**Background**

People hang a television on the wall to save floor space. They then want to pull it out, turn it towards another seat and push it back. Shops need a full-motion wall mount for screens from 37 to 70 inches, sold under several labels at 60,000 a year. It is used indoors in dry rooms.

**Goals**

- Carry a 50 kg screen, its centre of mass 30 mm ahead of its mounting face, at any position. Nothing may yield at 1.5 times that load.
- Bring the back of the screen at least 450 mm from the wall. More is welcome, for reaching the cables.
- Fold to 75 mm or less with the screen upright.
- Turn at least 50 degrees each way, where the screen's own width allows it.
- Tilt at least 15 degrees down and 5 up, and level by 2 degrees each way. Hand tools may be used for both.
- Reach and turn without tools, with 60 N or less at the screen's edge, and stay where left.
- Droop no more than 2 degrees at full reach and full load.
- Last for ten moves a day over ten years.
- Let two people hang the screen without seeing behind it, and then secure it against being lifted off.

**Constraints**

- Screens have VESA hole patterns from 200 x 200 to 600 x 400 mm, for M6 or M8 screws.
- Walls are masonry, or timber studs 406 or 450 mm apart. Fixing is by 8 mm wall screws.
- Folded, the mount stays within 750 x 480 mm, so that a 37 inch screen hides it.
- Mass is 8.5 kg or less, as one person holds it up while fixing it.
- Factory cost aim: 22 euros.
- The maker works sheet steel and tube. Its largest press gives 6,300 kN, and it has one small welding cell, so welds must be few.

**Design reasoning**

**What a 50 kg screen asks**

1. **Load case.** The layout below puts the screen's back 512 mm from the wall, so its centre of mass is at 542 mm. The wall sees 490 N x 0.542 m = 266 N m. With the arms half folded, the same weight twists them instead, so both positions count.

**Out past 450 mm, back within 75 mm**

2. **Folding links.** A straight slide would have 75 mm of closed length for 375 mm of travel: five stages even with no overlap. Links that fold sideways on upright pivots need no such stack. The weight does no work about upright axes, so friction alone can hold the screen.

3. **A chain on each side.** Half folded, I estimate up to 36 N m of bending in each elbow bolt, still to be tested. In an M10 shank that is 36,000 / 98 mm³ = 370 MPa, or 550 at 1.5 times the load, against a yield of 940 for class 10.9. One central chain would take both shares, 1,100 MPa at 1.5 times, and fail. So would M8 bolts in two chains, at 1,070 MPa.

4. **Link lengths.** The wall pivots stand 50 mm each side of the middle and the head pivots 30 mm. Rear arms of 210 and front arms of 230 mm both bring the folded elbow to 260 mm, so the links lie alongside each other. Each front arm nests in height between two rear arms. Laid ahead of them, it would add its 20 mm width and the fold would be about 87 mm.

5. **Stop at 20 degrees of bend.** Dogs on the elbow sleeves keep the elbows from locking straight or flipping inward. The span is then 433 mm and the reach 25 + 433 + 54.5 = 512 mm. I spend the angle on reach, but the first push back is then harder than the brief allows. That stays open; the check below says what must change.

**Pivots that neither sag nor wear quickly**

6. **Paired rear arms.** Their mid-heights are 134 mm apart. Each upper wall pivot is pulled by 490 x 0.517 / 0.134 / 2 = 0.95 kN. Bolt play of 0.4 mm over 134 mm lets the arms nod 0.17 degrees; over the 46 mm between the two sheets that hold a single arm it would be about 0.5. The head's pivots have only those 46 mm, so the swivel bracket's holes are 8.1 mm instead of 8.3: the play is then 0.2 mm, and the nod 0.25 degrees.

7. **Sleeves and washers.** The arms are steel tube, 40 x 20 x 1.5 mm. Bare walls would bear on a wall bolt with 950 / (2 x 1.5 x 8) = 40 MPa. A steel sleeve 40 mm long brings this to 3 MPa and takes the clamp load. Nylon washers give the friction, and lock nuts keep its setting. The M8 pivot bolts have only 13 mm of thread, so plain shank runs in the sleeve.

8. **Long elbow sleeve.** Full reach puts 490 x 0.309 / 2 = 76 N m on each elbow. The front arm's sleeve is 93 mm long, with 85 mm of full bore, whose ends load the bolt with 0.89 kN; a 40 mm sleeve would give 1.9 kN.

**A wall plate with no welds**

9. The plate is 2.5 mm S355 strip, 480 x 205 mm. Each wall bolt is held by a flange and by a lug cut and bent from the plate itself. Four welded lugs per mount would nearly double the welded pieces, against both the cost aim and the small welding cell. Outer slots take screws 387 to 457 mm apart, which covers both stud spacings.

**Tilt and level that stay set**

10. **Pivot plus clamp.** The screen turns the head with 490 N x 0.0585 m = 29 N m. Clamping only at the pivot, 5 kN on four faces at 4.6 mm mean radius and a friction of 0.15 holds 14 N m. I let the lower M6 bolt be the pivot and clamp the upper one in an arc slot 24 mm away: 5,000 x 4 x 0.15 x 0.024 = 72 N m. The slot's ends stop the tilt at 20 degrees down and 10 up. While the clamp is slack, a prop screw bears the screen and sets the tilt. It runs in a tapped tab under the swivel bracket and presses on the tilt bracket 18 mm below the pivot, with 29 / 0.018 = 1.6 kN. A turn tilts the screen by about 3 degrees.

11. **Level.** Four M6 bolts with square necks join the front plate to the tilt bracket through slots, which stop the roll at 3 degrees each way.

**Hanging a screen blind**

12. **Front plate.** It is 2 mm steel, 660 x 158 mm, as rails for a 600 mm pattern stand at its ends. Ribs and 12 mm deep grooves stiffen it. Windows here and in the wall plate save about 1.1 kg; without them the mount would weigh 8.5 kg, with nothing in hand.

13. **Rails.** Each rail is screwed to the screen and hooks over the plate's top lip. The hook's lead-in is 60 degrees from level, so that it slides home. A long safety screw, turned at the rail's foot, passes behind the lower lip and bears on the groove's wall. The rail can then neither lift nor swing off.

**Making 60,000 a year**

- Wall plate, swivel bracket, tilt bracket and rails: progressive dies, with inside bends of 2 mm. The swivel bracket's pivot holes are pierced after its bends, so that they stay in line. The wall plate's slots and windows have 2.5 m of edge: 2,540 x 2.5 x 400 MPa = 2.5 MN, within the press.
- Front plate: blanked, then drawn in stages; windows are pierced last, so that forming can't distort them.
- Arms: stock tube, sawn and drilled.
- Pivot and stop sleeves: cold-formed and knurled. Elbow sleeves: from tube. Dogs are milled.
- Elbow spacers and tilt sleeves: sawn tube.
- Lock tabs: blanked and tapped, one welded to each rail and one under the swivel bracket, for the prop screw. Two tilt sleeves are welded to the swivel bracket. These are the only welds.
- Pivot bolts: headed, with rolled threads. Arm caps: moulded TPE.
- Black powder on sheet and tube, zinc on the arms' sleeves and the pivot bolts: enough for dry rooms. The swivel bracket's pivot holes are plugged against the powder.
- Bought: M10 x 190 elbow bolts, M6 screws, lock nuts, steel and nylon washers.

**Assembly**

1. Press the sleeves into the coated arms, dogs set in a jig; grease them and fit the caps.
2. Stack each elbow with its spacers and nylon rings, and bolt it.
3. Bolt both sides to the wall plate.
4. Bolt the tilt bracket to the swivel bracket, run up the prop screw, and bolt the swivel bracket to the front arms.
5. Fit the front plate, then set the pivot friction.
6. Hook on the rails and run up the safety screws.

**Check against the brief**

The model doesn't yet have the changes called for below: it still has the 20 degree elbow stop, the shorter arms and the thinner sheet.

- 50 kg, no yield at 1.5 times: to be tested; the elbow bolt works out at 550 of 940 MPa, and the tilt bracket could dent under the prop screw, which then presses with 2.4 kN. The web's bending there has to be worked out before release, and the web thickened or given a pad if it yields.
- Reach 450 mm: met, 512.
- Fold 75 mm, upright: met, about 67. Tilted right up, the cheeks meet the front arms and it folds only to about 190.
- Turn 50 degrees: met, 60, with the head shifting sideways; tilted right up, the shift is about 160 mm. A 70 inch screen meets the wall at about 40 degrees.
- Tilt 15 down, 5 up: met, 20 and 10. The prop screw bears the screen while the clamp is slack; someone steadying it would be too little, with hands behind 50 kg.
- Level 2 degrees: met, 3.
- Hand force 60 N: missed at full reach. I estimate 40 N in mid-stroke, but about 200 N to start a straight push back. A stop at 40 degrees would ease this and still reach about 490 mm. But it only doubles the push's lever on the elbows, from 38 to 75 mm, and leaves about 100 N. To meet 60 N before release, they must stop at a larger bend, on longer arms; both have to be worked out, as they load the elbow bolts more and add to the droop.
- Stays where left: to be tested.
- Droop 2 degrees: missed, estimated at 2.3 to 2.5, of which the play of the head's pivot bolts is 0.25. Tilt can correct it for one position. To meet 2 degrees before release, the sheet that bends most in a load test must be thicker, enough to win back up to 0.5 degrees, which adds mass.
- Ten years of moves: to be tested.
- Blind hanging, secured: securing is met, by safety screws that reach 10.5 mm behind the lower lip; finding the hooks unseen is to be tried by two people.
- VESA patterns: met, with 8.5 mm openings that take 200 to 400 mm in height, on rails that slide from 92 to 624 mm apart. The lowest round hole takes only a low screw head, but no pattern needs it.
- Stud spacings and 8 mm screws: met, 387 to 457 mm, in slots 9 mm wide.
- Outline 750 x 480 mm: met, 660 x 430.
- Mass 8.5 kg: met as drawn, 7.4; the longer arms and thicker sheet must fit in the 1.1 kg left.
- Cost 22 euros: not costed yet, which must be done before release. Stock tube, lugs cut from the plate and standard fasteners serve it.
- Press and welding limits: press load met for the wall plate's slots and windows, 2.5 of 6.3 MN; the die's other stations and the front plate's drawing have still to be summed; five short welded pieces per mount.

design.py (build123d, millimetres) builds the pieces and their assembly, and ends with product, the parts list, where each made piece names the folder of its shop programs. Its other words: bodies: what moves as one, the first standing still; joins: how the copies of a body hold; joints: a tree, each at 0 in the pose drawn; after: joints that move first; holds_by: the pair that keeps a setting, or hand, or load; stops: copies that meet at the end of a range; loops: pins that close a linkage; order: each copy with the way it comes from, and how far; show: about six seconds of the product at work; stands: false if it is held, hung or bolted down; mounted: what a wall, door or bench holds; comes_out: pulls right out; prop: only held or worked on; carries: the load of its use; yearly: how many are made in a year; spec: the ratings, loads, sizes and flows of such a product.

FILE: design.py
from math import acos, atan2, cos, degrees, hypot, radians, sin, tan

from build123d import *


SIDES = (-1, 1)
STEEL = "structural steel S355"  # S355MC strip, which bears these tight bends, and E355 tube
BOLT_STEEL, SLEEVE_STEEL = "bolt steel 23MnB4", "cold-heading steel C10C"
COAT, FIT = 0.1, 0.3  # room for the powder on one face, and between two coated faces that a bolt draws together

# Arms and pivots, greased on assembly. Heights count from the middle of the front arms.
TUBE_H, TUBE_W, TUBE_WALL, TUBE_R = 40, 20, 1.5, 3
REAR_ARM, FRONT_ARM, ARM_END = 210, 230, 14  # pivot to pivot; tube beyond a pivot
HEAD_END = 10  # tube beyond a head pivot
SLEEVE_D, BORE, ELBOW_D, ELBOW_BORE = 12, 8.1, 14, 10.1  # knurled sleeves, pressed through both walls of an arm, turn on the bolts
KNURL = 0.04  # by which a sleeve is larger than its hole
ELBOW_STOP, DOG, DOG_L, DOG_PLAY = 20, 90, 4, 0.5  # dogs on the elbow's sleeves keep it bent by 20 degrees
SPACER_D, SPACER_WALL, SPACER_L = 18, 1.8, 24
RING_T, RING_BORE = 1.5, 14.2  # DIN 7603 nylon rings at both ends of a spacer
CAP_T, CAP_R = 1.5, 1
CAP_WALL, PLUG_L, PLUG_SPLIT, PLUG_PLAY = 1.2, 6, 12, 0.35
PLUG_GRIP, GRIP_R, GRIP_L = 0.3, 0.7, 2.5
WASHER_T, M8_HOLE, M6_HOLE = 1.6, 8.3, 6.5
M8, M8_PITCH, M8_HEAD = 8, 1.25, (13, 5.3, 0.8)  # the head: across flats, high, bevel
M10, M10_PITCH, M10_HEAD, M10_WASHER_T = 10, 1.5, (17, 6.4, 1), 2  # the elbow's bolt carries the rear arms' twist in bending
PIVOT_BOLT, PIVOT_THREAD, ELBOW_BOLT = 61, 13, 190  # the short thread leaves plain shank in the sleeve and both sheets
REAR_Z = TUBE_H + SPACER_L + 2 * RING_T
ELBOW_L = 2 * (REAR_Z - DOG_PLAY) - TUBE_H
CLEVIS = TUBE_H / 2 + WASHER_T + FIT  # half the room between the two sheets that hold an arm

# Wall plate; the head's brackets are of the same strip
THICK, BEND_R, K_FACTOR = 2.5, 2, 0.4
WALL_L, WALL_H, WALL_DEPTH, LIP_R = 480, 205, 39, 3
WALL_PIVOT, WALL_PIVOT_OUT = 50, 25  # so far out, the folded arms clear the lag screws' heads
LUG_R, LUG_GAP = 15, 3
WALL_WINDOW, WALL_WINDOW_R, WALL_WINDOW_AT = (142, 112), 15, 156
WALL_SLOT, SLOT_FIRST, SLOT_PITCH, SLOT_UP = (44, 9), 43, 56, 75  # for 8 mm lag screws in studs 406 or 450 apart
WALL_SLOTS = [(s * (SLOT_FIRST + SLOT_PITCH * i), v * SLOT_UP) for s in SIDES for i in range(4) for v in SIDES]
ARROW = [(0, 9), (-8, 0), (-2.5, 0), (-2.5, -11), (2.5, -11), (2.5, 0), (8, 0)]
LUG_ROOT = REAR_Z - CLEVIS + BEND_R

# Head. Depths count forward from the two head pivots.
HEAD_PIVOT, JAW_R, SWIVEL_WEB = 30, 10, 18.5
TILT_SLEEVE_D, TILT_SLEEVE_WALL, TILT_SLEEVE_L = 10, 1.8, 84  # strut round each tilt bolt, and stiffener of the swivel bracket's web
TILT_AT = SWIVEL_WEB + THICK + TILT_SLEEVE_D / 2
TILT_PITCH, TILT_DOWN, TILT_UP = 24, 20, 10  # the lower bolt is the pivot, and the upper one clamps in a slot round it
TILT_BOLT = 120  # its plain shank reaches through both cheeks
TILT_WEB, TILT_H, CHEEK_IN = 38.5, 108, TILT_SLEEVE_L / 2 + WASHER_T + COAT
CHEEK_BACK, SHOULDER, SHOULDER_R = 11, 16, 10  # a cheek's back closes the slot, and clears the folded arms upright or tilted down
CHEEK_FLANK, CHEEK_RIM, CHEEK_R = 45, 5, 3
LEVEL, LEVEL_ACROSS, LEVEL_UP, LEVEL_BOLT = 3, 28, 43, 16
LEVEL_BOLTS = [Pos(u * LEVEL_ACROSS, v * LEVEL_UP) * Rot(0, 0, degrees(atan2(v * LEVEL_UP, u * LEVEL_ACROSS))) for u in SIDES for v in SIDES]
NECK, NECK_L, NECK_R = 6.4, 3, 0.5  # square neck of an ISO 8678 M6 bolt
NECK_HOLE = NECK + 0.4, NECK + 0.4, NECK_R
LEVEL_SLOT = NECK + 1, NECK + (2 * hypot(LEVEL_ACROSS, LEVEL_UP) + NECK) * sin(radians(LEVEL)), THICK / 2

# Front plate and rails
THIN = 2
PLATE_L, PLATE_H, PAN_L, PAN_H, FIELD_H = 660, 158, 648, 135, 103
RIB_W, RIB_H, RIM_W = 4, 3, 2  # ribs, window rims and lips stand equally far before the field
GROOVE_W, GROOVE_DEPTH = 6, 12  # between rib and lip: it stiffens the plate, and its outer wall seats the safety screws
END_FLANGE_H, END_FLANGE_L = 128, 8
END_BEND_H = 98  # the end flange is relieved where ribs and grooves run out
STOP_TAB_H, STOP_TAB_L = 8, 8
WINDOW, WINDOW_R, WINDOW_AT = (204, 80), 10, 181
RAIL_L, RAIL_W, RAIL_DEPTH, RAIL_TOP, RAIL_AT = 430, 30, 16, 210, 300
RAIL_TIP, RAIL_TAPER, RAIL_R, SEAT = 7, 62, 3, 8.5  # at the seat, the legs lie on the plate's lower lip
VESA_D = 8.5  # M6 and M8 screws of VESA 200 x 200 to 600 x 400
HOLE_PITCH, RAIL_SLOT, RAIL_SLOT_PITCH, RAIL_FOOT = 15, 39, 44.5, 10
RAIL_HOLES = [RAIL_TOP - HOLE_PITCH * i for i in range(1, 10)]
RAIL_SLOTS = [RAIL_TOP - RAIL_L + RAIL_FOOT + RAIL_SLOT / 2 + RAIL_SLOT_PITCH * i for i in range(3)]
HOOK_PLAY, THROAT, NOTCH_R = 0.5, 5, 1  # the hook over the top lip
HOOK_RAMP, HOOK_TIP_R, HOOK_LIFT = 60, 1.5, 10  # its lead-in, from level, is too steep to rest on; so far lifted, it clears the lip
TAB_L, TAB_T = 11, 5  # the lock tab is thick enough to be tapped
TAB_UNDER = -(PLATE_H / 2 + HOOK_LIFT + 2 + TAB_T)  # so low, it passes under the lower lip before the hook meets the top one
SAFETY_D, SAFETY_PITCH, SAFETY_L = 6, 1, 140  # from the rail's foot it passes behind the lower lip and bears square on the groove
SAFETY_AT, SAFETY_TIP = SEAT + THIN + SAFETY_D / 2 + 1.5, -(PAN_H + THIN) / 2
PROP_L, PROP_REACH = 35, TILT_WEB - SWIVEL_WEB + BEND_R + TAB_T  # from the back of its tab, the prop screw reaches the tilt bracket
PROP_SLACK = -7 * 360  # turned back so far, it lets the screen tilt right down
PLATE_BACK = TILT_WEB + THICK
LIP_FACE = THIN + RIB_H
RAIL_FACE = PLATE_BACK + LIP_FACE + SEAT

POSE = 455, 3, 4  # the head: out from the wall, sideways, and degrees of swivel


def bent(points, t, r):
    """Section of a sheet, t thick, folded along its middle line with inside radius r."""
    with BuildSketch() as section:
        with BuildLine():
            FilletPolyline(points, radius=r + t / 2)
        trace(line_width=t)
    return section.sketch


def rounded(corners):
    """Face through corners (x, y) or (x, y, radius)."""
    with BuildSketch() as outline:
        with BuildLine():
            Polyline([c[:2] for c in corners], close=True)
        make_face()
        for x, y, r in [c for c in corners if len(c) == 3]:
            fillet(outline.vertices().sort_by_distance((x, y, 0))[0], r)
    return outline.sketch


def arc_slot(radius, start, end, width, screw):
    """Slot round the origin, whose ends stop a screw at the two angles."""
    play = degrees((width - screw) / 2 / radius)
    with BuildSketch() as slot:
        SlotArc(Edge.make_circle(radius, start_angle=start + play, end_angle=end - play), width)
    return slot.sketch


def make_wall_plate():
    mid, flange, lip = THICK / 2, REAR_Z + CLEVIS + THICK / 2, WALL_DEPTH - THICK / 2
    lug = REAR_Z - CLEVIS - mid
    lug_flat = WALL_PIVOT_OUT - THICK - BEND_R + radians(90) * (BEND_R + K_FACTOR * THICK)
    with BuildPart() as one_lug:
        with BuildSketch(Plane.YZ):
            add(bent([(LUG_ROOT + mid, mid), (lug, mid), (lug, WALL_PIVOT_OUT)], THICK, BEND_R))
        extrude(amount=LUG_R, both=True)
        with Locations((0, lug, WALL_PIVOT_OUT)):
            Cylinder(LUG_R, THICK, rotation=(90, 0, 0))
    with BuildPart() as plate:
        with BuildSketch(Plane.YZ):
            half = [(flange, mid), (flange, lip), (WALL_H / 2, lip)]
            add(bent([(-v, w) for v, w in half[::-1]] + half, THICK, BEND_R))
        extrude(amount=WALL_L / 2, both=True)
        by_height = plate.edges().filter_by(Axis.Z).group_by(Axis.Y)
        fillet(by_height[0] + by_height[-1], LIP_R)
        with BuildSketch():
            with Locations((-WALL_WINDOW_AT, 0), (WALL_WINDOW_AT, 0)):
                RectangleRounded(*WALL_WINDOW, WALL_WINDOW_R)
            with Locations(*WALL_SLOTS):
                SlotOverall(*WALL_SLOT)
            Polygon(*ARROW, align=None)
        extrude(amount=THICK, mode=Mode.SUBTRACT)
        with BuildSketch():  # openings that the lugs leave
            with Locations((-WALL_PIVOT, LUG_ROOT - lug_flat), (WALL_PIVOT, LUG_ROOT - lug_flat)):
                Circle(LUG_R + LUG_GAP)
                Rectangle(2 * (LUG_R + LUG_GAP), lug_flat + mid, align=(Align.CENTER, Align.MIN))
            with Locations(*[(s * WALL_PIVOT + e * (LUG_R + LUG_GAP / 2), LUG_ROOT + mid) for s in SIDES for e in SIDES]):
                Circle(LUG_GAP / 2)
            mirror(about=Plane.XZ)
        extrude(amount=THICK, mode=Mode.SUBTRACT)
        with Locations((-WALL_PIVOT, 0), (WALL_PIVOT, 0)):
            with PolarLocations(0, 2):
                add(one_lug.part)
            with Locations((0, 0, WALL_PIVOT_OUT)):
                Cylinder(M8_HOLE / 2, WALL_H, rotation=(90, 0, 0), mode=Mode.SUBTRACT)
    return plate.part


def arm(span, bores, end):
    """Tube with a hole for the sleeve at each pivot; it runs on past the second one by end."""
    with BuildPart() as tube:
        with BuildSketch(Plane.YZ.offset(-ARM_END)):
            RectangleRounded(TUBE_W, TUBE_H, TUBE_R)
            offset(amount=-TUBE_WALL, mode=Mode.SUBTRACT)
        extrude(amount=ARM_END + span + end)
        for x, d in zip((0, span), bores):
            with Locations((x, 0)):
                Hole(d / 2)
    return tube.part


REAR_TUBE, FRONT_TUBE = (REAR_ARM, (SLEEVE_D, ELBOW_D), ARM_END), (FRONT_ARM, (ELBOW_D, SLEEVE_D), HEAD_END)


def make_rear_arm():
    return arm(*REAR_TUBE)


def make_front_arm():
    return arm(*FRONT_TUBE)


def ring(outside, wall, length):
    with BuildPart() as tube:
        Cylinder(outside / 2, length)
        Hole(outside / 2 - wall)
    return tube.part


def make_pivot_sleeve():
    return ring(SLEEVE_D + KNURL, (SLEEVE_D + KNURL - BORE) / 2, TUBE_H)


def dog_sleeve(length, ends):
    """Elbow bearing with a dog on these ends, toward +x."""
    with BuildPart() as sleeve:
        Cylinder((ELBOW_D + KNURL) / 2, length)
        with Locations(*[Pos(0, 0, s * (length + DOG_L) / 2) * Rot(0, 0, -DOG / 2) for s in ends]):
            Cylinder((ELBOW_D + KNURL) / 2, DOG_L, arc_size=DOG, align=(Align.MIN, Align.MIN, Align.CENTER))
        Hole(ELBOW_BORE / 2)
    return sleeve.part


def make_stop_sleeve():
    return dog_sleeve(TUBE_H, [1])


def make_elbow_sleeve():
    """Runs from the front arm through both spacers, and stiffens the bolt between the rear arms."""
    return dog_sleeve(ELBOW_L - 2 * DOG_L, SIDES)


def make_pivot_bolt():
    return screw(hexagon(*M8_HEAD), M8, PIVOT_BOLT)


def make_elbow_spacer():
    return ring(SPACER_D, SPACER_WALL, SPACER_L)


def make_tilt_sleeve():
    return ring(TILT_SLEEVE_D, TILT_SLEEVE_WALL, TILT_SLEEVE_L)


def make_arm_cap():
    bore_w, bore_h = TUBE_W - 2 * TUBE_WALL, TUBE_H - 2 * TUBE_WALL
    with BuildPart() as cap:
        with BuildSketch():
            RectangleRounded(TUBE_W, TUBE_H, TUBE_R)
        extrude(amount=CAP_T)
        fillet(cap.edges().group_by(Axis.Z)[-1], CAP_R)
        with BuildSketch():  # two blades that pass either side of the sleeve
            RectangleRounded(bore_w - 2 * PLUG_PLAY, bore_h - 2 * PLUG_PLAY, TUBE_R - TUBE_WALL)
            offset(amount=-CAP_WALL, mode=Mode.SUBTRACT)
            Rectangle(PLUG_SPLIT, TUBE_H, mode=Mode.SUBTRACT)
        extrude(amount=-PLUG_L, taper=1)
        fillet([e for root in cap.faces().filter_by(Plane.XY).sort_by(Axis.Z)[-2].inner_wires() for e in root.edges()], PLUG_PLAY)
        x, y = bore_w / 2 + PLUG_GRIP - GRIP_R, bore_h / 2 + PLUG_GRIP - GRIP_R
        with BuildSketch() as ribs:  # soft ribs, squeezed in the tube
            with GridLocations(2 * x, bore_h / 3, 2, 3):
                Circle(GRIP_R)
            with GridLocations(PLUG_SPLIT + 2, 2 * y, 2, 2):
                Circle(GRIP_R)
        extrude(amount=-GRIP_L)
        with BuildSketch(Plane.XY.offset(-GRIP_L)):  # their lead-in
            add(ribs.sketch)
        extrude(amount=-GRIP_L, taper=10)
    return cap.part


def make_swivel_bracket():
    mid, jaw, tip = THICK / 2, CLEVIS + THICK / 2, -SWIVEL_WEB - JAW_R
    with BuildPart() as bracket:
        with BuildSketch(Plane.YZ):  # jaws above and below the front arms
            add(bent([(-jaw, tip), (-jaw, mid), (jaw, mid), (jaw, tip)], THICK, BEND_R))
        extrude(amount=HEAD_PIVOT + JAW_R, both=True)
        fillet(bracket.edges().filter_by(Axis.Y).group_by(Axis.Z)[0], JAW_R)
        with Locations(*[(s * HEAD_PIVOT, 0, -SWIVEL_WEB) for s in SIDES]):
            Cylinder(BORE / 2, 2 * TUBE_H, rotation=(90, 0, 0), mode=Mode.SUBTRACT)  # as close as the sleeves, against droop
    return bracket.part


def cheek_outline():
    """Half a cheek of the tilt bracket, as (height, depth from the web's back, radius)."""
    back = CHEEK_BACK - TILT_WEB
    foot = SHOULDER - (back + CHEEK_RIM) / tan(radians(CHEEK_FLANK))
    return [(TILT_H / 2, -CHEEK_RIM, CHEEK_R - 1), (foot, -CHEEK_RIM, CHEEK_R), (SHOULDER, back, SHOULDER_R)]


def tilt_slot():
    """About the pivot, as (height, depth): its ends stop the upper bolt."""
    return arc_slot(TILT_PITCH, -TILT_DOWN, TILT_UP, M6_HOLE, 6)


def make_tilt_bracket():
    mid, cheek, back = THICK / 2, CHEEK_IN + THICK / 2, CHEEK_BACK - TILT_WEB
    with BuildPart() as bracket:
        with BuildSketch(Plane.XZ):
            add(bent([(-cheek, back), (-cheek, mid), (cheek, mid), (cheek, back)], THICK, BEND_R))
        extrude(amount=TILT_H / 2, both=True)
        with BuildSketch(Plane.YZ):
            half = [(TILT_H / 2, THICK)] + cheek_outline()
            add(rounded([(-v, *rest) for v, *rest in half] + half[::-1]))
            with Locations((-TILT_PITCH / 2, TILT_AT - TILT_WEB)):
                Circle(M6_HOLE / 2, mode=Mode.SUBTRACT)
                add(tilt_slot(), mode=Mode.SUBTRACT)
        extrude(amount=cheek + mid, both=True, mode=Mode.INTERSECT)
        with BuildSketch(), Locations(*LEVEL_BOLTS):  # levelling slots, whose ends stop the bolts' necks
            RectangleRounded(*LEVEL_SLOT)
        extrude(amount=THICK, mode=Mode.SUBTRACT)
    return bracket.part


def rims(under):
    """Raised fields round both windows, with walls at 45 degrees, as they run so far under the sheet's face."""
    grow = RIM_W + RIB_H - under * tan(radians(22.5))
    with BuildPart() as rim:
        Box(WINDOW[0] + 5 * RIB_H, WINDOW[1] + 5 * RIB_H, THIN, align=(Align.CENTER, Align.CENTER, Align.MAX))
        with BuildSketch():
            RectangleRounded(WINDOW[0] + 2 * grow, WINDOW[1] + 2 * grow, WINDOW_R + grow)
        extrude(amount=RIB_H, taper=45)
        _, sheet, top = rim.faces().filter_by(Plane.XY).sort_by(Axis.Z)
        root = sheet.inner_wires()[0].edges()
        fillet(top.edges(), BEND_R + THIN - under)
        fillet(root, BEND_R + under)
    return [Pos(s * WINDOW_AT, 0, THIN - under) * rim.part for s in SIDES]


def pan_line(height):
    """Middle line across the front plate: the field, and on each side a rib, a groove and a lip."""
    lip, rib = LIP_FACE - THIN / 2, FIELD_H / 2 + RIB_H
    half = [(FIELD_H / 2, THIN / 2), (rib, lip), (rib + RIB_W, lip),
            (PAN_H / 2 - GROOVE_W, lip - GROOVE_DEPTH), (PAN_H / 2, lip - GROOVE_DEPTH), (PAN_H / 2, lip), (height / 2, lip)]
    return [(-v, w) for v, w in half[::-1]] + half


def end_line(level, tip):
    """Middle line along the front plate, with both ends bent to a tip."""
    end = (PLATE_L - THIN) / 2
    return [(-end, tip), (-end, level), (end, level), (end, tip)]


def make_front_plate():
    with BuildPart() as plate:
        with BuildSketch(Plane.YZ):
            add(bent(pan_line(PLATE_H), THIN, BEND_R))
        extrude(amount=PAN_L / 2, both=True)
        with BuildSketch(Plane.XZ):  # end flanges
            add(bent(end_line(THIN / 2, THIN - END_FLANGE_L), THIN, BEND_R))
        extrude(amount=END_BEND_H / 2, both=True)
        with Locations(*[(s * (PLATE_L - THIN) / 2, 0, -BEND_R) for s in SIDES]):
            Box(THIN, END_FLANGE_H, END_FLANGE_L - THIN - BEND_R, align=(Align.CENTER, Align.CENTER, Align.MAX))
        with BuildSketch(*[Plane.XZ.offset(s * (PLATE_H - STOP_TAB_H) / 2) for s in SIDES]):  # tabs that stop the rails
            add(bent(end_line(LIP_FACE - THIN / 2, LIP_FACE - STOP_TAB_L), THIN, BEND_R))
        extrude(amount=STOP_TAB_H / 2, both=True)
        add(rims(0))
        add(rims(THIN), mode=Mode.SUBTRACT)
        with BuildSketch():
            with Locations((-WINDOW_AT, 0), (WINDOW_AT, 0)):
                RectangleRounded(*WINDOW, WINDOW_R)
            with Locations(*LEVEL_BOLTS):
                RectangleRounded(*NECK_HOLE)
        extrude(amount=LIP_FACE, mode=Mode.SUBTRACT)
    return plate.part


def leg_outline():
    """Edge of a rail's leg from top to bottom, as (height, depth behind the face, radius)."""
    top, throat, slope = PLATE_H / 2 + COAT, SEAT + THIN + HOOK_PLAY, tan(radians(HOOK_RAMP))
    return [(RAIL_TOP, RAIL_TIP, RAIL_R), (RAIL_TOP - RAIL_TAPER, RAIL_DEPTH),
            (top - THROAT - (RAIL_DEPTH - throat) * slope, RAIL_DEPTH, HOOK_TIP_R),
            (top - THROAT, throat, NOTCH_R), (top, throat, NOTCH_R), (top, SEAT - HOOK_PLAY, NOTCH_R),
            (TAB_UNDER, SEAT, NOTCH_R), (TAB_UNDER, RAIL_DEPTH, NOTCH_R), (RAIL_TOP - RAIL_L, RAIL_DEPTH, RAIL_R)]


def make_tv_rail():
    """The face for the television lies on z = 0, and the legs stand up from it."""
    mid, leg = THIN / 2, (RAIL_W - THIN) / 2
    with BuildPart() as rail:
        with BuildSketch(Plane.XZ.offset(-RAIL_TOP)):
            add(bent([(-leg, RAIL_DEPTH), (-leg, mid), (leg, mid), (leg, RAIL_DEPTH)], THIN, BEND_R))
        extrude(amount=RAIL_L)
        with BuildSketch(Plane.YZ):
            add(rounded([(RAIL_TOP - RAIL_L, 0), (RAIL_TOP, 0)] + leg_outline()))
        extrude(amount=RAIL_W / 2, both=True, mode=Mode.INTERSECT)
        with BuildSketch():
            with Locations(*[(0, v) for v in RAIL_HOLES]):
                Circle(VESA_D / 2)
            with Locations(*[(0, v) for v in RAIL_SLOTS]):
                SlotOverall(RAIL_SLOT, VESA_D, rotation=90)
        extrude(amount=THIN, mode=Mode.SUBTRACT)
    return rail.part


def make_lock_tab():
    """Lies across both legs of a rail, and leaves room under it for the television's screws. A third one holds the prop screw."""
    with BuildPart() as tab:
        with BuildSketch():
            RectangleRounded(RAIL_W, TAB_L, TAB_T / 2)
        extrude(amount=TAB_T)
        Hole(SAFETY_D / 2)
    return tab.part


# Fasteners
def hexagon(flats, height, bevel):
    with BuildPart() as head:
        with BuildSketch():
            RegularPolygon(flats / 2, 6, major_radius=False)
        extrude(amount=height)
        with BuildSketch(Plane.XZ):
            wide = flats / 2 / cos(radians(30)) + 0.05
            Polygon((0, 0), (flats / 2, 0), (wide, bevel), (wide, height - bevel), (flats / 2, height), (0, height), align=None)
        revolve(axis=Axis.Z, mode=Mode.INTERSECT)
    return head.part


def screw(head, d, length):
    with BuildPart() as whole:
        Cylinder(d / 2, length, align=(Align.CENTER, Align.CENTER, Align.MAX))
        chamfer(whole.edges().sort_by(Axis.Z)[0], 0.6)
        add(head)
    return whole.part


def socket_head(d, height, key):
    with BuildPart() as head:
        Cylinder(d / 2, height, align=(Align.CENTER, Align.CENTER, Align.MIN))
        chamfer(head.edges().sort_by(Axis.Z)[-1], height / 10)
        with BuildSketch(Plane.XY.offset(height)):
            RegularPolygon(key / 2, 6, major_radius=False)
        extrude(amount=-0.55 * height, mode=Mode.SUBTRACT)
    return head.part


def cup_square_head(d, height, dome):
    with BuildPart() as head:
        Cylinder(d / 2, height, align=(Align.CENTER, Align.CENTER, Align.MIN))
        with Locations((0, 0, height - dome)):
            Sphere(dome, mode=Mode.INTERSECT)
        with BuildSketch():
            RectangleRounded(NECK, NECK, NECK_R)
        extrude(amount=-NECK_L)
    return head.part

def lock_nut(d, flats, body, height):
    with BuildPart() as nut:
        add(hexagon(flats, body, d / 10))
        with Locations((0, 0, body)):
            Cone(0.47 * flats, 0.4 * flats, height - body, align=(Align.CENTER, Align.CENTER, Align.MIN))
        Hole(d / 2)
    return nut.part


def washer(bore, outside, thick=WASHER_T):
    with BuildPart() as disc:
        Cylinder(outside / 2, thick, align=(Align.CENTER, Align.CENTER, Align.MIN))
        Hole(bore / 2)
    return disc.part


def at(place, *point):
    return (place * Pos(*point)).position


def arm_angles(side, out, sideways, yaw):
    """Rear and front arm of one side, in degrees from square to the wall, with the elbow outward."""
    x = out - side * HEAD_PIVOT * sin(radians(yaw)) - WALL_PIVOT_OUT
    y = sideways + side * (HEAD_PIVOT * cos(radians(yaw)) - WALL_PIVOT)
    span = hypot(x, y)
    rear = atan2(y, x) + side * acos((REAR_ARM**2 + span**2 - FRONT_ARM**2) / (2 * REAR_ARM * span))
    return degrees(rear), degrees(atan2(y - REAR_ARM * sin(rear), x - REAR_ARM * cos(rear)))


# Places
MIDDLE = RAIL_L - RAIL_TOP
FACING, FLIP = Plane.YZ.location, Rot(180, 0, 0)  # a plate that faces the room; a fastener upside down
(NEAR_REAR, NEAR_FRONT), (FAR_REAR, FAR_FRONT) = (arm_angles(s, *POSE) for s in SIDES)
head = Pos(*POSE[:2], MIDDLE) * Rot(0, 0, POSE[2])

near_rear = Pos(WALL_PIVOT_OUT, -WALL_PIVOT, MIDDLE) * Rot(0, 0, NEAR_REAR)
far_rear = Pos(WALL_PIVOT_OUT, WALL_PIVOT, MIDDLE) * Rot(0, 0, FAR_REAR)
near_front = near_rear * Pos(REAR_ARM, 0) * Rot(0, 0, NEAR_FRONT - NEAR_REAR)
far_front = far_rear * Pos(REAR_ARM, 0) * Rot(0, 0, FAR_FRONT - FAR_REAR)
rear_arms = [side * Pos(0, 0, s * REAR_Z) for side in (near_rear, far_rear) for s in SIDES]
front_arms = [near_front, far_front]
arm_ends = [end for arms, (span, _, tail) in ((rear_arms, REAR_TUBE), (front_arms, FRONT_TUBE))
            for a in arms for end in (a * Rot(0, 0, 180) * Pos(ARM_END, 0), a * Pos(span + tail, 0))]
elbows = [side * Pos(REAR_ARM, 0) for side in (near_rear, far_rear)]
spacers = [e * Pos(0, 0, s * REAR_Z / 2) for e in elbows for s in SIDES]
stop_sleeves = [e * Pos(0, 0, s * REAR_Z) * Rot(90 + 90 * s, 0, 0) for e in elbows for s in SIDES]
elbow_sleeves = [a * Rot(0, 0, s * (ELBOW_STOP - DOG)) for s, a in zip(SIDES, front_arms)]
# Middle of each clevis, with z toward the bolt's head: four at the wall, two at the head
clevises = [Pos(WALL_PIVOT_OUT, y * WALL_PIVOT, MIDDLE + s * REAR_Z) * Rot(90 + 90 * s, 0, 0) for y in SIDES for s in SIDES]
clevises += [head * Pos(0, y * HEAD_PIVOT) * FLIP for y in SIDES]
tilt_bolts = [head * Pos(TILT_AT, 0, s * TILT_PITCH / 2) * Rot(90, 0, 90) for s in SIDES]
tilt_pivot, tilt_clamp = tilt_bolts
level_bolts = [head * FACING * place for place in LEVEL_BOLTS]
rails = [head * FACING * Pos(s * RAIL_AT, 0, RAIL_FACE) * Rot(0, 180, 0) for s in SIDES]
tabs = [r * Pos(0, TAB_UNDER, SAFETY_AT) * Rot(-90, 0, 0) for r in rails]
prop_tab = head * Pos(TILT_WEB - PROP_REACH, 0, -CLEVIS - THICK - TAB_L / 2) * FACING  # under the swivel bracket's lower jaw

if __name__ == "__main__":
    rear_arm, front_arm, cap, spacer = make_rear_arm(), make_front_arm(), make_arm_cap(), make_elbow_spacer()
    sleeve, stop_sleeve, elbow_sleeve, tilt_sleeve = make_pivot_sleeve(), make_stop_sleeve(), make_elbow_sleeve(), make_tilt_sleeve()
    rail, tab = make_tv_rail(), make_lock_tab()
    pivot_bolt, elbow_bolt = make_pivot_bolt(), screw(hexagon(*M10_HEAD), M10, ELBOW_BOLT)
    level_bolt = screw(cup_square_head(14.2, 3.6, 10.4), 6, LEVEL_BOLT)
    tilt_bolt, safety_screw, prop_screw = (screw(socket_head(10, 6, 5), 6, length) for length in (TILT_BOLT, SAFETY_L, PROP_L))
    nut_m10, nut_m8, nut_m6 = lock_nut(M10, 16, 8.4, 11.4), lock_nut(M8, 13, 6.8, 9.2), lock_nut(6, 10, 5.2, 7)
    washer_m10, washer_m8, washer_m6 = washer(10.5, 20, M10_WASHER_T), washer(8.4, 16), washer(6.4, 12)
    elbow_washer = washer(RING_BORE, SPACER_D, RING_T)
    stack, grip, cheek = REAR_Z + TUBE_H / 2, CLEVIS + THICK, CHEEK_IN + THICK
    tilt_grip = cheek + 2 * WASHER_T
    cheek_faces = [end * Pos(0, 0, z) for z in (TILT_SLEEVE_L / 2, cheek) for end in (Pos(), FLIP)]

    assembly = Compound(children=[
        Pos(0, 0, MIDDLE) * FACING * make_wall_plate(),  # Wall plate-1
        *[a * rear_arm for a in rear_arms],  # Rear arm
        *[a * front_arm for a in front_arms],  # Front arm
        *[c * sleeve for c in clevises],  # Pivot sleeve
        *[s * stop_sleeve for s in stop_sleeves],  # Stop sleeve
        *[s * elbow_sleeve for s in elbow_sleeves],  # Elbow sleeve
        *[e * FACING * cap for e in arm_ends],  # Arm cap
        *[s * spacer for s in spacers],  # Elbow spacer
        head * Pos(SWIVEL_WEB, 0) * FACING * make_swivel_bracket(),  # Swivel bracket-1
        *[b * tilt_sleeve for b in tilt_bolts],  # Tilt sleeve
        head * Pos(TILT_WEB, 0) * FACING * make_tilt_bracket(),  # Tilt bracket-1
        head * Pos(PLATE_BACK, 0) * FACING * make_front_plate(),  # Front plate-1
        *[r * rail for r in rails],  # TV rail
        *[t * tab for t in [*tabs, prop_tab]],  # Lock tab
        *[t * FLIP * Pos(0, 0, TAB_UNDER - SAFETY_TIP + SAFETY_L) * safety_screw for t in tabs],  # Safety screw
        prop_tab * FLIP * Pos(0, 0, PROP_L - PROP_REACH) * prop_screw,  # Prop screw-1
        *[c * Pos(0, 0, grip) * pivot_bolt for c in clevises],  # Pivot bolt
        *[e * Pos(0, 0, stack) * elbow_bolt for e in elbows],  # Elbow bolt
        *[c * FLIP * Pos(0, 0, grip + WASHER_T) * nut_m8 for c in clevises],  # Lock nut M8
        *[e * FLIP * Pos(0, 0, stack + M10_WASHER_T) * nut_m10 for e in elbows],  # Lock nut M10
        *[e * FLIP * Pos(0, 0, stack) * washer_m10 for e in elbows],  # Washer M10
        *[c * FLIP * Pos(0, 0, grip) * washer_m8 for c in clevises],  # Washer M8
        *[c * Pos(0, 0, z) * washer_m8 for c in clevises for z in (-TUBE_H / 2 - WASHER_T, TUBE_H / 2)],  # Friction washer
        *[s * Pos(0, 0, z) * elbow_washer for s in spacers for z in (-SPACER_L / 2 - RING_T, SPACER_L / 2)],  # Elbow washer
        *[b * Pos(0, 0, tilt_grip) * tilt_bolt for b in tilt_bolts],  # Tilt bolt
        *[tilt_pivot * f * washer_m6 for f in cheek_faces],  # Tilt washer
        *[b * Pos(0, 0, PLATE_BACK + THIN) * level_bolt for b in level_bolts],  # Level bolt
        *[b * Pos(0, 0, z) * washer_m6 for z in (cheek + WASHER_T, -tilt_grip) for b in tilt_bolts],  # Washer M6
        *[b * Pos(0, 0, TILT_WEB - WASHER_T) * washer_m6 for b in level_bolts],  # Washer M6
        *[tilt_clamp * f * washer_m6 for f in cheek_faces],  # Washer M6
        *[b * FLIP * Pos(0, 0, tilt_grip) * nut_m6 for b in tilt_bolts],  # Lock nut M6
        *[b * Pos(0, 0, TILT_WEB - WASHER_T) * FLIP * nut_m6 for b in level_bolts],  # Lock nut M6
    ])


def copies(name, *numbers):
    return [f"{name}-{n}" for n in numbers]


def arm_group(n):
    """Arm n of six, the rear ones first, with its two sleeves and two caps."""
    tube = [f"Rear arm-{n}", f"Stop sleeve-{n}"] if n < 5 else [f"Front arm-{n - 4}", f"Elbow sleeve-{n - 4}"]
    return [*tube, f"Pivot sleeve-{n}", *copies("Arm cap", 2 * n - 1, 2 * n)]


def elbow_group(n):
    return [f"Elbow bolt-{n}", f"Lock nut M10-{n}", f"Washer M10-{n}", *copies("Elbow spacer", 2 * n - 1, 2 * n),
            *copies("Elbow washer", *range(4 * n - 3, 4 * n + 1))]


def clevis_group(n):
    return [*copies("Friction washer", 2 * n - 1, 2 * n), f"Pivot bolt-{n}", f"Washer M8-{n}", f"Lock nut M8-{n}"]


def way(place, *direction):
    return at(place, *direction) - place.position


def put(names, direction, travel):
    return {"put": names, "from": direction, "travel": travel}


def build_arm(n):
    """The elbow's sleeves are pressed in with their dogs set in a jig."""
    name, dogged, plain, *caps = arm_group(n)
    return {"group": f"arm {n}", "steps": [{"put": [name]}, put([dogged], UP, ELBOW_L), put([plain], UP, TUBE_H + 1),
                                           *[put([cap], way(end, 1, 0, 0), 20) for cap, end in zip(caps, arm_ends[2 * n - 2:])]]}


def bolt_clevis(n, side):
    *frictions, bolt, under, nut = clevis_group(n)
    out = way(clevises[n - 1], 0, 0, 1)
    return [put(frictions, side, 25), put([bolt], out, PIVOT_BOLT + 1), put([under], -out, 15), put([nut], -out, 15)]


def build_side(n):
    """One side's three arms are stacked and bolted at the elbow, and then hung on the wall plate."""
    bolt, nut, under, low, high, *rings = elbow_group(n)
    lower, front, upper = 2 * n - 1, 4 + n, 2 * n
    stack = [rings[0], low, rings[1], f"@arm {front}", rings[2], high, rings[3], f"@arm {upper}"]
    steps = [*build_arm(lower)["steps"], build_arm(front), build_arm(upper), *[put([part], UP, 30) for part in stack],
             put([bolt], UP, ELBOW_BOLT + 5), put([under], -UP, 15), put([nut], -UP, 15)]
    return [{"group": f"side {n}", "steps": steps}, put([f"@side {n}"], (1, 0, 0), 40),
            *[step for arm in (lower, upper) for step in bolt_clevis(arm, (0, SIDES[n - 1], 0))]]


def hang_rail(n):
    """The rail is set upright against both lips, and lowered until its hooks seat."""
    return [{"group": f"rail {n}", "steps": [{"put": [f"TV rail-{n}"]}, put([f"Lock tab-{n}"], -FORWARD, 15)]},
            {"put": [f"@rail {n}"], "path": [UP * HOOK_LIFT, FORWARD * 30]},
            put([f"Safety screw-{n}"], -UP, SAFETY_TIP - TAB_UNDER + 3)]


def upright(name, on, moves, place, limits, holds_by, **more):
    return {"name": name, "type": "hinge", "on": on, "moves": moves, "at": place.position, "axis": UP, "range": limits, "holds_by": holds_by, **more}


def arm_joints(side, i, after):
    """One side's hinges at the wall and at the elbow; the arm swings right across once the other side is drawn in."""
    s, (rear, front), arms = SIDES[i], arm_angles(SIDES[i], *POSE), f"{side} rear arms"
    swing = sorted(s * a - rear for a in (ARM_FOLDED, -ARM_ACROSS))
    fold = sorted(rear - front - s * a for a in (ELBOW_FOLDED, ELBOW_STOP))
    return [upright(f"{side} arm", "wall", arms, rear_arms[2 * i], swing, [f"Friction washer-{4 * i + 1}", f"Rear arm-{2 * i + 1}"], after=after),
            upright(f"{side} elbow", arms, f"{side} front arm", front_arms[i], fold, [f"Elbow washer-{4 * i + 2}", f"Front arm-{i + 1}"])]


def elbow_stop(side, i):
    rear, front = arm_angles(SIDES[i], *POSE)
    return {"joint": f"{side} elbow", "at": rear - front - SIDES[i] * ELBOW_STOP, "between": [f"Elbow sleeve-{i + 1}", f"Stop sleeve-{2 * i + 1}"]}


def rail_joints(side, i):
    """A rail slides to the television's holes once its safety screw is slackened by a turn."""
    rail, lock = f"{side} rail", f"{side} lock"
    return [{"name": rail, "type": "slide", "on": "front plate", "moves": rail, "at": rails[i].position, "axis": ACROSS * SIDES[i],
             "range": [-RAIL_IN, RAIL_OUT], "after": {lock: -360}, "holds_by": [f"Safety screw-{i + 1}", "Front plate-1"]},
            {"name": lock, "type": "screw", "on": rail, "moves": lock, "at": tabs[i].position, "axis": UP, "pitch": SAFETY_PITCH,
             "range": [360 * (TAB_UNDER - SAFETY_TIP) / SAFETY_PITCH, 0], "comes_out": True}]


def thread(male, d, pitch, start, end):
    return [{"male": male, "d": d, "pitch": pitch, "from": [0, 0, start], "to": [0, 0, end]}]


def bought_bolt(name, d, pitch, length, threaded):
    return {"bought": name.format(f"M{d}x{length}"), "material": BOLT_STEEL, "finish": "zinc steel",
            "threads": thread(True, d, pitch, threaded - length, -length)}


def move_to(*pose):
    """The joints that bring the head to this pose."""
    (near, front), (far, _) = (arm_angles(s, *pose) for s in SIDES)
    return {"near arm": near - NEAR_REAR, "far arm": far - FAR_REAR, "swivel": pose[2] - front - POSE[2] + NEAR_FRONT}


UP, FORWARD, ACROSS = Vector(0, 0, 1), way(head, 1, 0, 0), way(head, 0, 1, 0)
TILTED_DOWN = FORWARD * sin(radians(TILT_DOWN)) - UP * cos(radians(TILT_DOWN))  # the way that the weight then pulls on a rail
RAIL_OUT = PLATE_L / 2 - THIN - RAIL_W / 2 - RAIL_AT - 1  # until the hook meets the bend of the stop tab
RAIL_IN = RAIL_AT - RAIL_W / 2 - LEVEL_ACROSS - 3  # until it meets the heads of the level bolts
ARM_FOLDED, ELBOW_FOLDED = 91.7, 184  # the head meets the wall plate: from square to the wall, and from straight
ARM_ACROSS = 52  # this way the other side's arms end the travel, as they fold onto the wall plate, sooner or later by the pose
BLACK = "#26292b paint"
product = {
    "name": "Full-motion TV wall mount",
    "pieces": {
        "Wall plate": {"folder": "wall_plate", "material": STEEL, "finish": BLACK},
        "Rear arm": {"folder": "rear_arm", "material": STEEL, "finish": BLACK},
        "Front arm": {"folder": "front_arm", "material": STEEL, "finish": BLACK},
        "Pivot sleeve": {"folder": "pivot_sleeve", "material": SLEEVE_STEEL, "finish": "zinc steel"},
        "Stop sleeve": {"folder": "stop_sleeve", "material": SLEEVE_STEEL, "finish": "zinc steel"},
        "Elbow sleeve": {"folder": "elbow_sleeve", "material": STEEL, "finish": "zinc steel"},
        "Elbow spacer": {"folder": "elbow_spacer", "material": STEEL, "finish": BLACK},
        "Arm cap": {"folder": "arm_cap", "material": "TPE", "finish": "black rubber"},  # a firm grade, 90 Shore A
        "Swivel bracket": {"folder": "swivel_bracket", "material": STEEL, "finish": BLACK},
        "Tilt sleeve": {"folder": "tilt_sleeve", "material": STEEL, "finish": BLACK},
        "Tilt bracket": {"folder": "tilt_bracket", "material": STEEL, "finish": BLACK},
        "Front plate": {"folder": "front_plate", "material": STEEL, "finish": BLACK},
        "TV rail": {"folder": "tv_rail", "material": STEEL, "finish": BLACK},
        "Lock tab": {"folder": "lock_tab", "material": STEEL, "finish": BLACK, "threads": thread(False, SAFETY_D, SAFETY_PITCH, 0, TAB_T)},
        "Pivot bolt": {"folder": "pivot_bolt", "material": BOLT_STEEL, "finish": "zinc steel",
                       "threads": thread(True, M8, M8_PITCH, PIVOT_THREAD - PIVOT_BOLT, -PIVOT_BOLT)},
        "Safety screw": {**bought_bolt("fully threaded socket cap screw {}, class 8.8", SAFETY_D, SAFETY_PITCH, SAFETY_L, SAFETY_L), "finish": "blackened steel"},
        "Prop screw": bought_bolt("fully threaded socket cap screw {}, class 8.8", SAFETY_D, SAFETY_PITCH, PROP_L, PROP_L),
        "Elbow bolt": bought_bolt("DIN 931 hexagon bolt {}, class 10.9", M10, M10_PITCH, ELBOW_BOLT, 32),
        "Level bolt": bought_bolt("ISO 8678 cup square bolt {}, class 8.8", 6, 1, LEVEL_BOLT, LEVEL_BOLT - NECK_L),
        "Tilt bolt": {"bought": f"ISO4762 M6x{TILT_BOLT}", "finish": "zinc steel"},
        "Lock nut M10": {"bought": "ISO7040 M10"},
        "Lock nut M8": {"bought": "ISO7040 M8"},
        "Lock nut M6": {"bought": "ISO7040 M6"},
        "Washer M10": {"bought": "ISO7089 M10"},
        "Washer M8": {"bought": "ISO7089 M8"},
        "Washer M6": {"bought": "ISO7089 M6"},
        "Friction washer": {"bought": "NYLON M8"},
        "Elbow washer": {"bought": "DIN 7603 A nylon ring 14x18x1.5", "material": "PA6", "finish": "white plastic"},
        "Tilt washer": {"bought": "NYLON M6"},
    },
    "yearly": 60000,
    "bodies": {
        "wall": ["Wall plate-1"],
        "near rear arms": arm_group(1) + arm_group(2) + elbow_group(1),
        "far rear arms": arm_group(3) + arm_group(4) + elbow_group(2),
        "near front arm": arm_group(5),
        "far front arm": arm_group(6),
        "head": ["Swivel bracket-1", "Lock tab-3", *clevis_group(5), *clevis_group(6), *copies("Tilt sleeve", 1, 2), *copies("Tilt bolt", 1, 2),
                 *copies("Tilt washer", 1, 2, 3, 4), *copies("Washer M6", 1, 2, 3, 4, 9, 10, 11, 12), *copies("Lock nut M6", 1, 2)],
        "prop": ["Prop screw-1"],
        "tilt bracket": ["Tilt bracket-1"],
        "front plate": ["Front plate-1", *copies("Level bolt", 1, 2, 3, 4), *copies("Washer M6", 5, 6, 7, 8), *copies("Lock nut M6", 3, 4, 5, 6)],
        "near rail": ["TV rail-1", "Lock tab-1"],
        "far rail": ["TV rail-2", "Lock tab-2"],
        "near lock": ["Safety screw-1"],
        "far lock": ["Safety screw-2"],
    },
    # MIG: each rail's lock tab is tacked from below, the prop screw's along its front, and stitches run along both sides of each tilt sleeve
    "joins": [[arm_group(n)[0], part, "press"] for n in range(1, 7) for part in arm_group(n)[1:]]
    + [[f"TV rail-{n}", f"Lock tab-{n}", "weld"] for n in (1, 2)] + [["Swivel bracket-1", part, "weld"] for part in ("Tilt sleeve-1", "Tilt sleeve-2", "Lock tab-3")],
    "joints": [
        *arm_joints("near", 0, {"far elbow": -32, "swivel": -50}), *arm_joints("far", 1, {"near elbow": 39, "swivel": 18}),
        # Counted from the near front arm. With the arms following, the head turns 60 degrees each way from the wall
        upright("swivel", "near front arm", "head", clevises[4], [-84, 60], ["Friction washer-9", "Front arm-1"], after={"near arm": -30}),
        # Tilt is set with the upper bolt slackened, which then clamps both cheeks between steel washers; its nut has no joint here
        {"name": "tilt", "type": "hinge", "on": "head", "moves": "tilt bracket", "at": tilt_pivot.position, "axis": ACROSS,
         "range": [-TILT_UP, TILT_DOWN], "after": {"prop": PROP_SLACK}, "holds_by": ["Washer M6-11", "Tilt bracket-1"]},
        # The prop screw bears the tilt bracket meanwhile
        {"name": "prop", "type": "screw", "on": "head", "moves": "prop", "at": prop_tab.position, "axis": FORWARD, "pitch": SAFETY_PITCH,
         "range": [-360 * PROP_REACH / SAFETY_PITCH, 0], "comes_out": True},
        # Level is set with its bolts slackened, and then clamped; the nuts have no joints here
        {"name": "level", "type": "hinge", "on": "tilt bracket", "moves": "front plate", "at": at(head, PLATE_BACK, 0), "axis": FORWARD,
         "range": [-LEVEL, LEVEL], "holds_by": ["Tilt bracket-1", "Front plate-1"]},
        *rail_joints("near", 0), *rail_joints("far", 1),
    ],
    "loops": [{"between": ["far front arm", "head"], "at": clevises[5].position, "axis": UP}],
    "stops": [elbow_stop("near", 0), elbow_stop("far", 1)]
    + [{"joint": "tilt", "at": a, "between": ["Tilt bracket-1", "Tilt bolt-2"]} for a in (-TILT_UP, TILT_DOWN)]
    + [{"joint": "level", "at": a, "between": ["Tilt bracket-1", "Level bolt-1"]} for a in (-LEVEL, LEVEL)]
    + [{"joint": f"{side} rail", "at": RAIL_OUT, "between": [f"TV rail-{n}", "Front plate-1"]} for n, side in ((1, "near"), (2, "far"))],
    "order": [
        {"put": ["Wall plate-1"]},
        *build_side(1), *build_side(2),
        {"group": "head", "steps": [
            {"put": ["Swivel bracket-1"]},
            put(copies("Tilt sleeve", 1, 2), FORWARD, 15),
            put(["Lock tab-3"], -UP, 15),
            put(["Tilt bracket-1"], FORWARD, 30),
            put(copies("Tilt washer", 1, 2) + copies("Washer M6", 9, 10), -FORWARD, 25),
            put(["Tilt washer-3", "Washer M6-11"], -ACROSS, 5), put(copies("Washer M6", 1, 2), -ACROSS, 5),
            put(copies("Tilt bolt", 1, 2), -ACROSS, TILT_BOLT + 5),
            put(["Tilt washer-4", "Washer M6-12"], ACROSS, 30), put(copies("Washer M6", 3, 4), ACROSS, 30),
            put(copies("Lock nut M6", 1, 2), ACROSS, 30),
            put(["Prop screw-1"], -FORWARD, PROP_REACH + 3)]},
        put(["@head"], FORWARD, 30),
        *bolt_clevis(5, -ACROSS), *bolt_clevis(6, ACROSS),
        put(["Front plate-1"], FORWARD, 20),
        put(copies("Level bolt", 1, 2, 3, 4), FORWARD, 20),
        put(copies("Washer M6", 5, 6, 7, 8), -FORWARD, 13),
        put(copies("Lock nut M6", 3, 4, 5, 6), -FORWARD, 12),
        *hang_rail(1), *hang_rail(2),  # in use both are screwed to the television first, and hung on together
    ],
    "show": [{"move": {"prop": PROP_SLACK}, "seconds": 0.5}, {"move": {"tilt": TILT_DOWN}, "seconds": 0.7}, {"move": {"tilt": 0}, "seconds": 0.5},
             {"move": {"prop": 0, **move_to(380, 140, 60)}, "seconds": 1.1}, {"move": move_to(380, -140, -60), "seconds": 1.6},
             {"move": move_to(380, 0, 0), "seconds": 0.8}, {"move": move_to(WALL_PIVOT_OUT + 2, 0, 0), "seconds": 1.6}],
    "carries": [{"on": ["TV rail-1", "TV rail-2"], "newtons": 490}],
    "spec": {"grams": 7400, "mates": [["Wall plate-1", "holes 422"]],
             # A 50 kg screen, its centre of mass 30 ahead of the rails, tilted right down
             "loads": [{"on": f"TV rail-{i + 1}", "newtons": 245, "way": TILTED_DOWN, "at": at(rails[i], 0, 0, -30)} for i in (0, 1)]},
    "stands": False,
    "mounted": ["Wall plate-1"],  # by four lag screws with washers
}
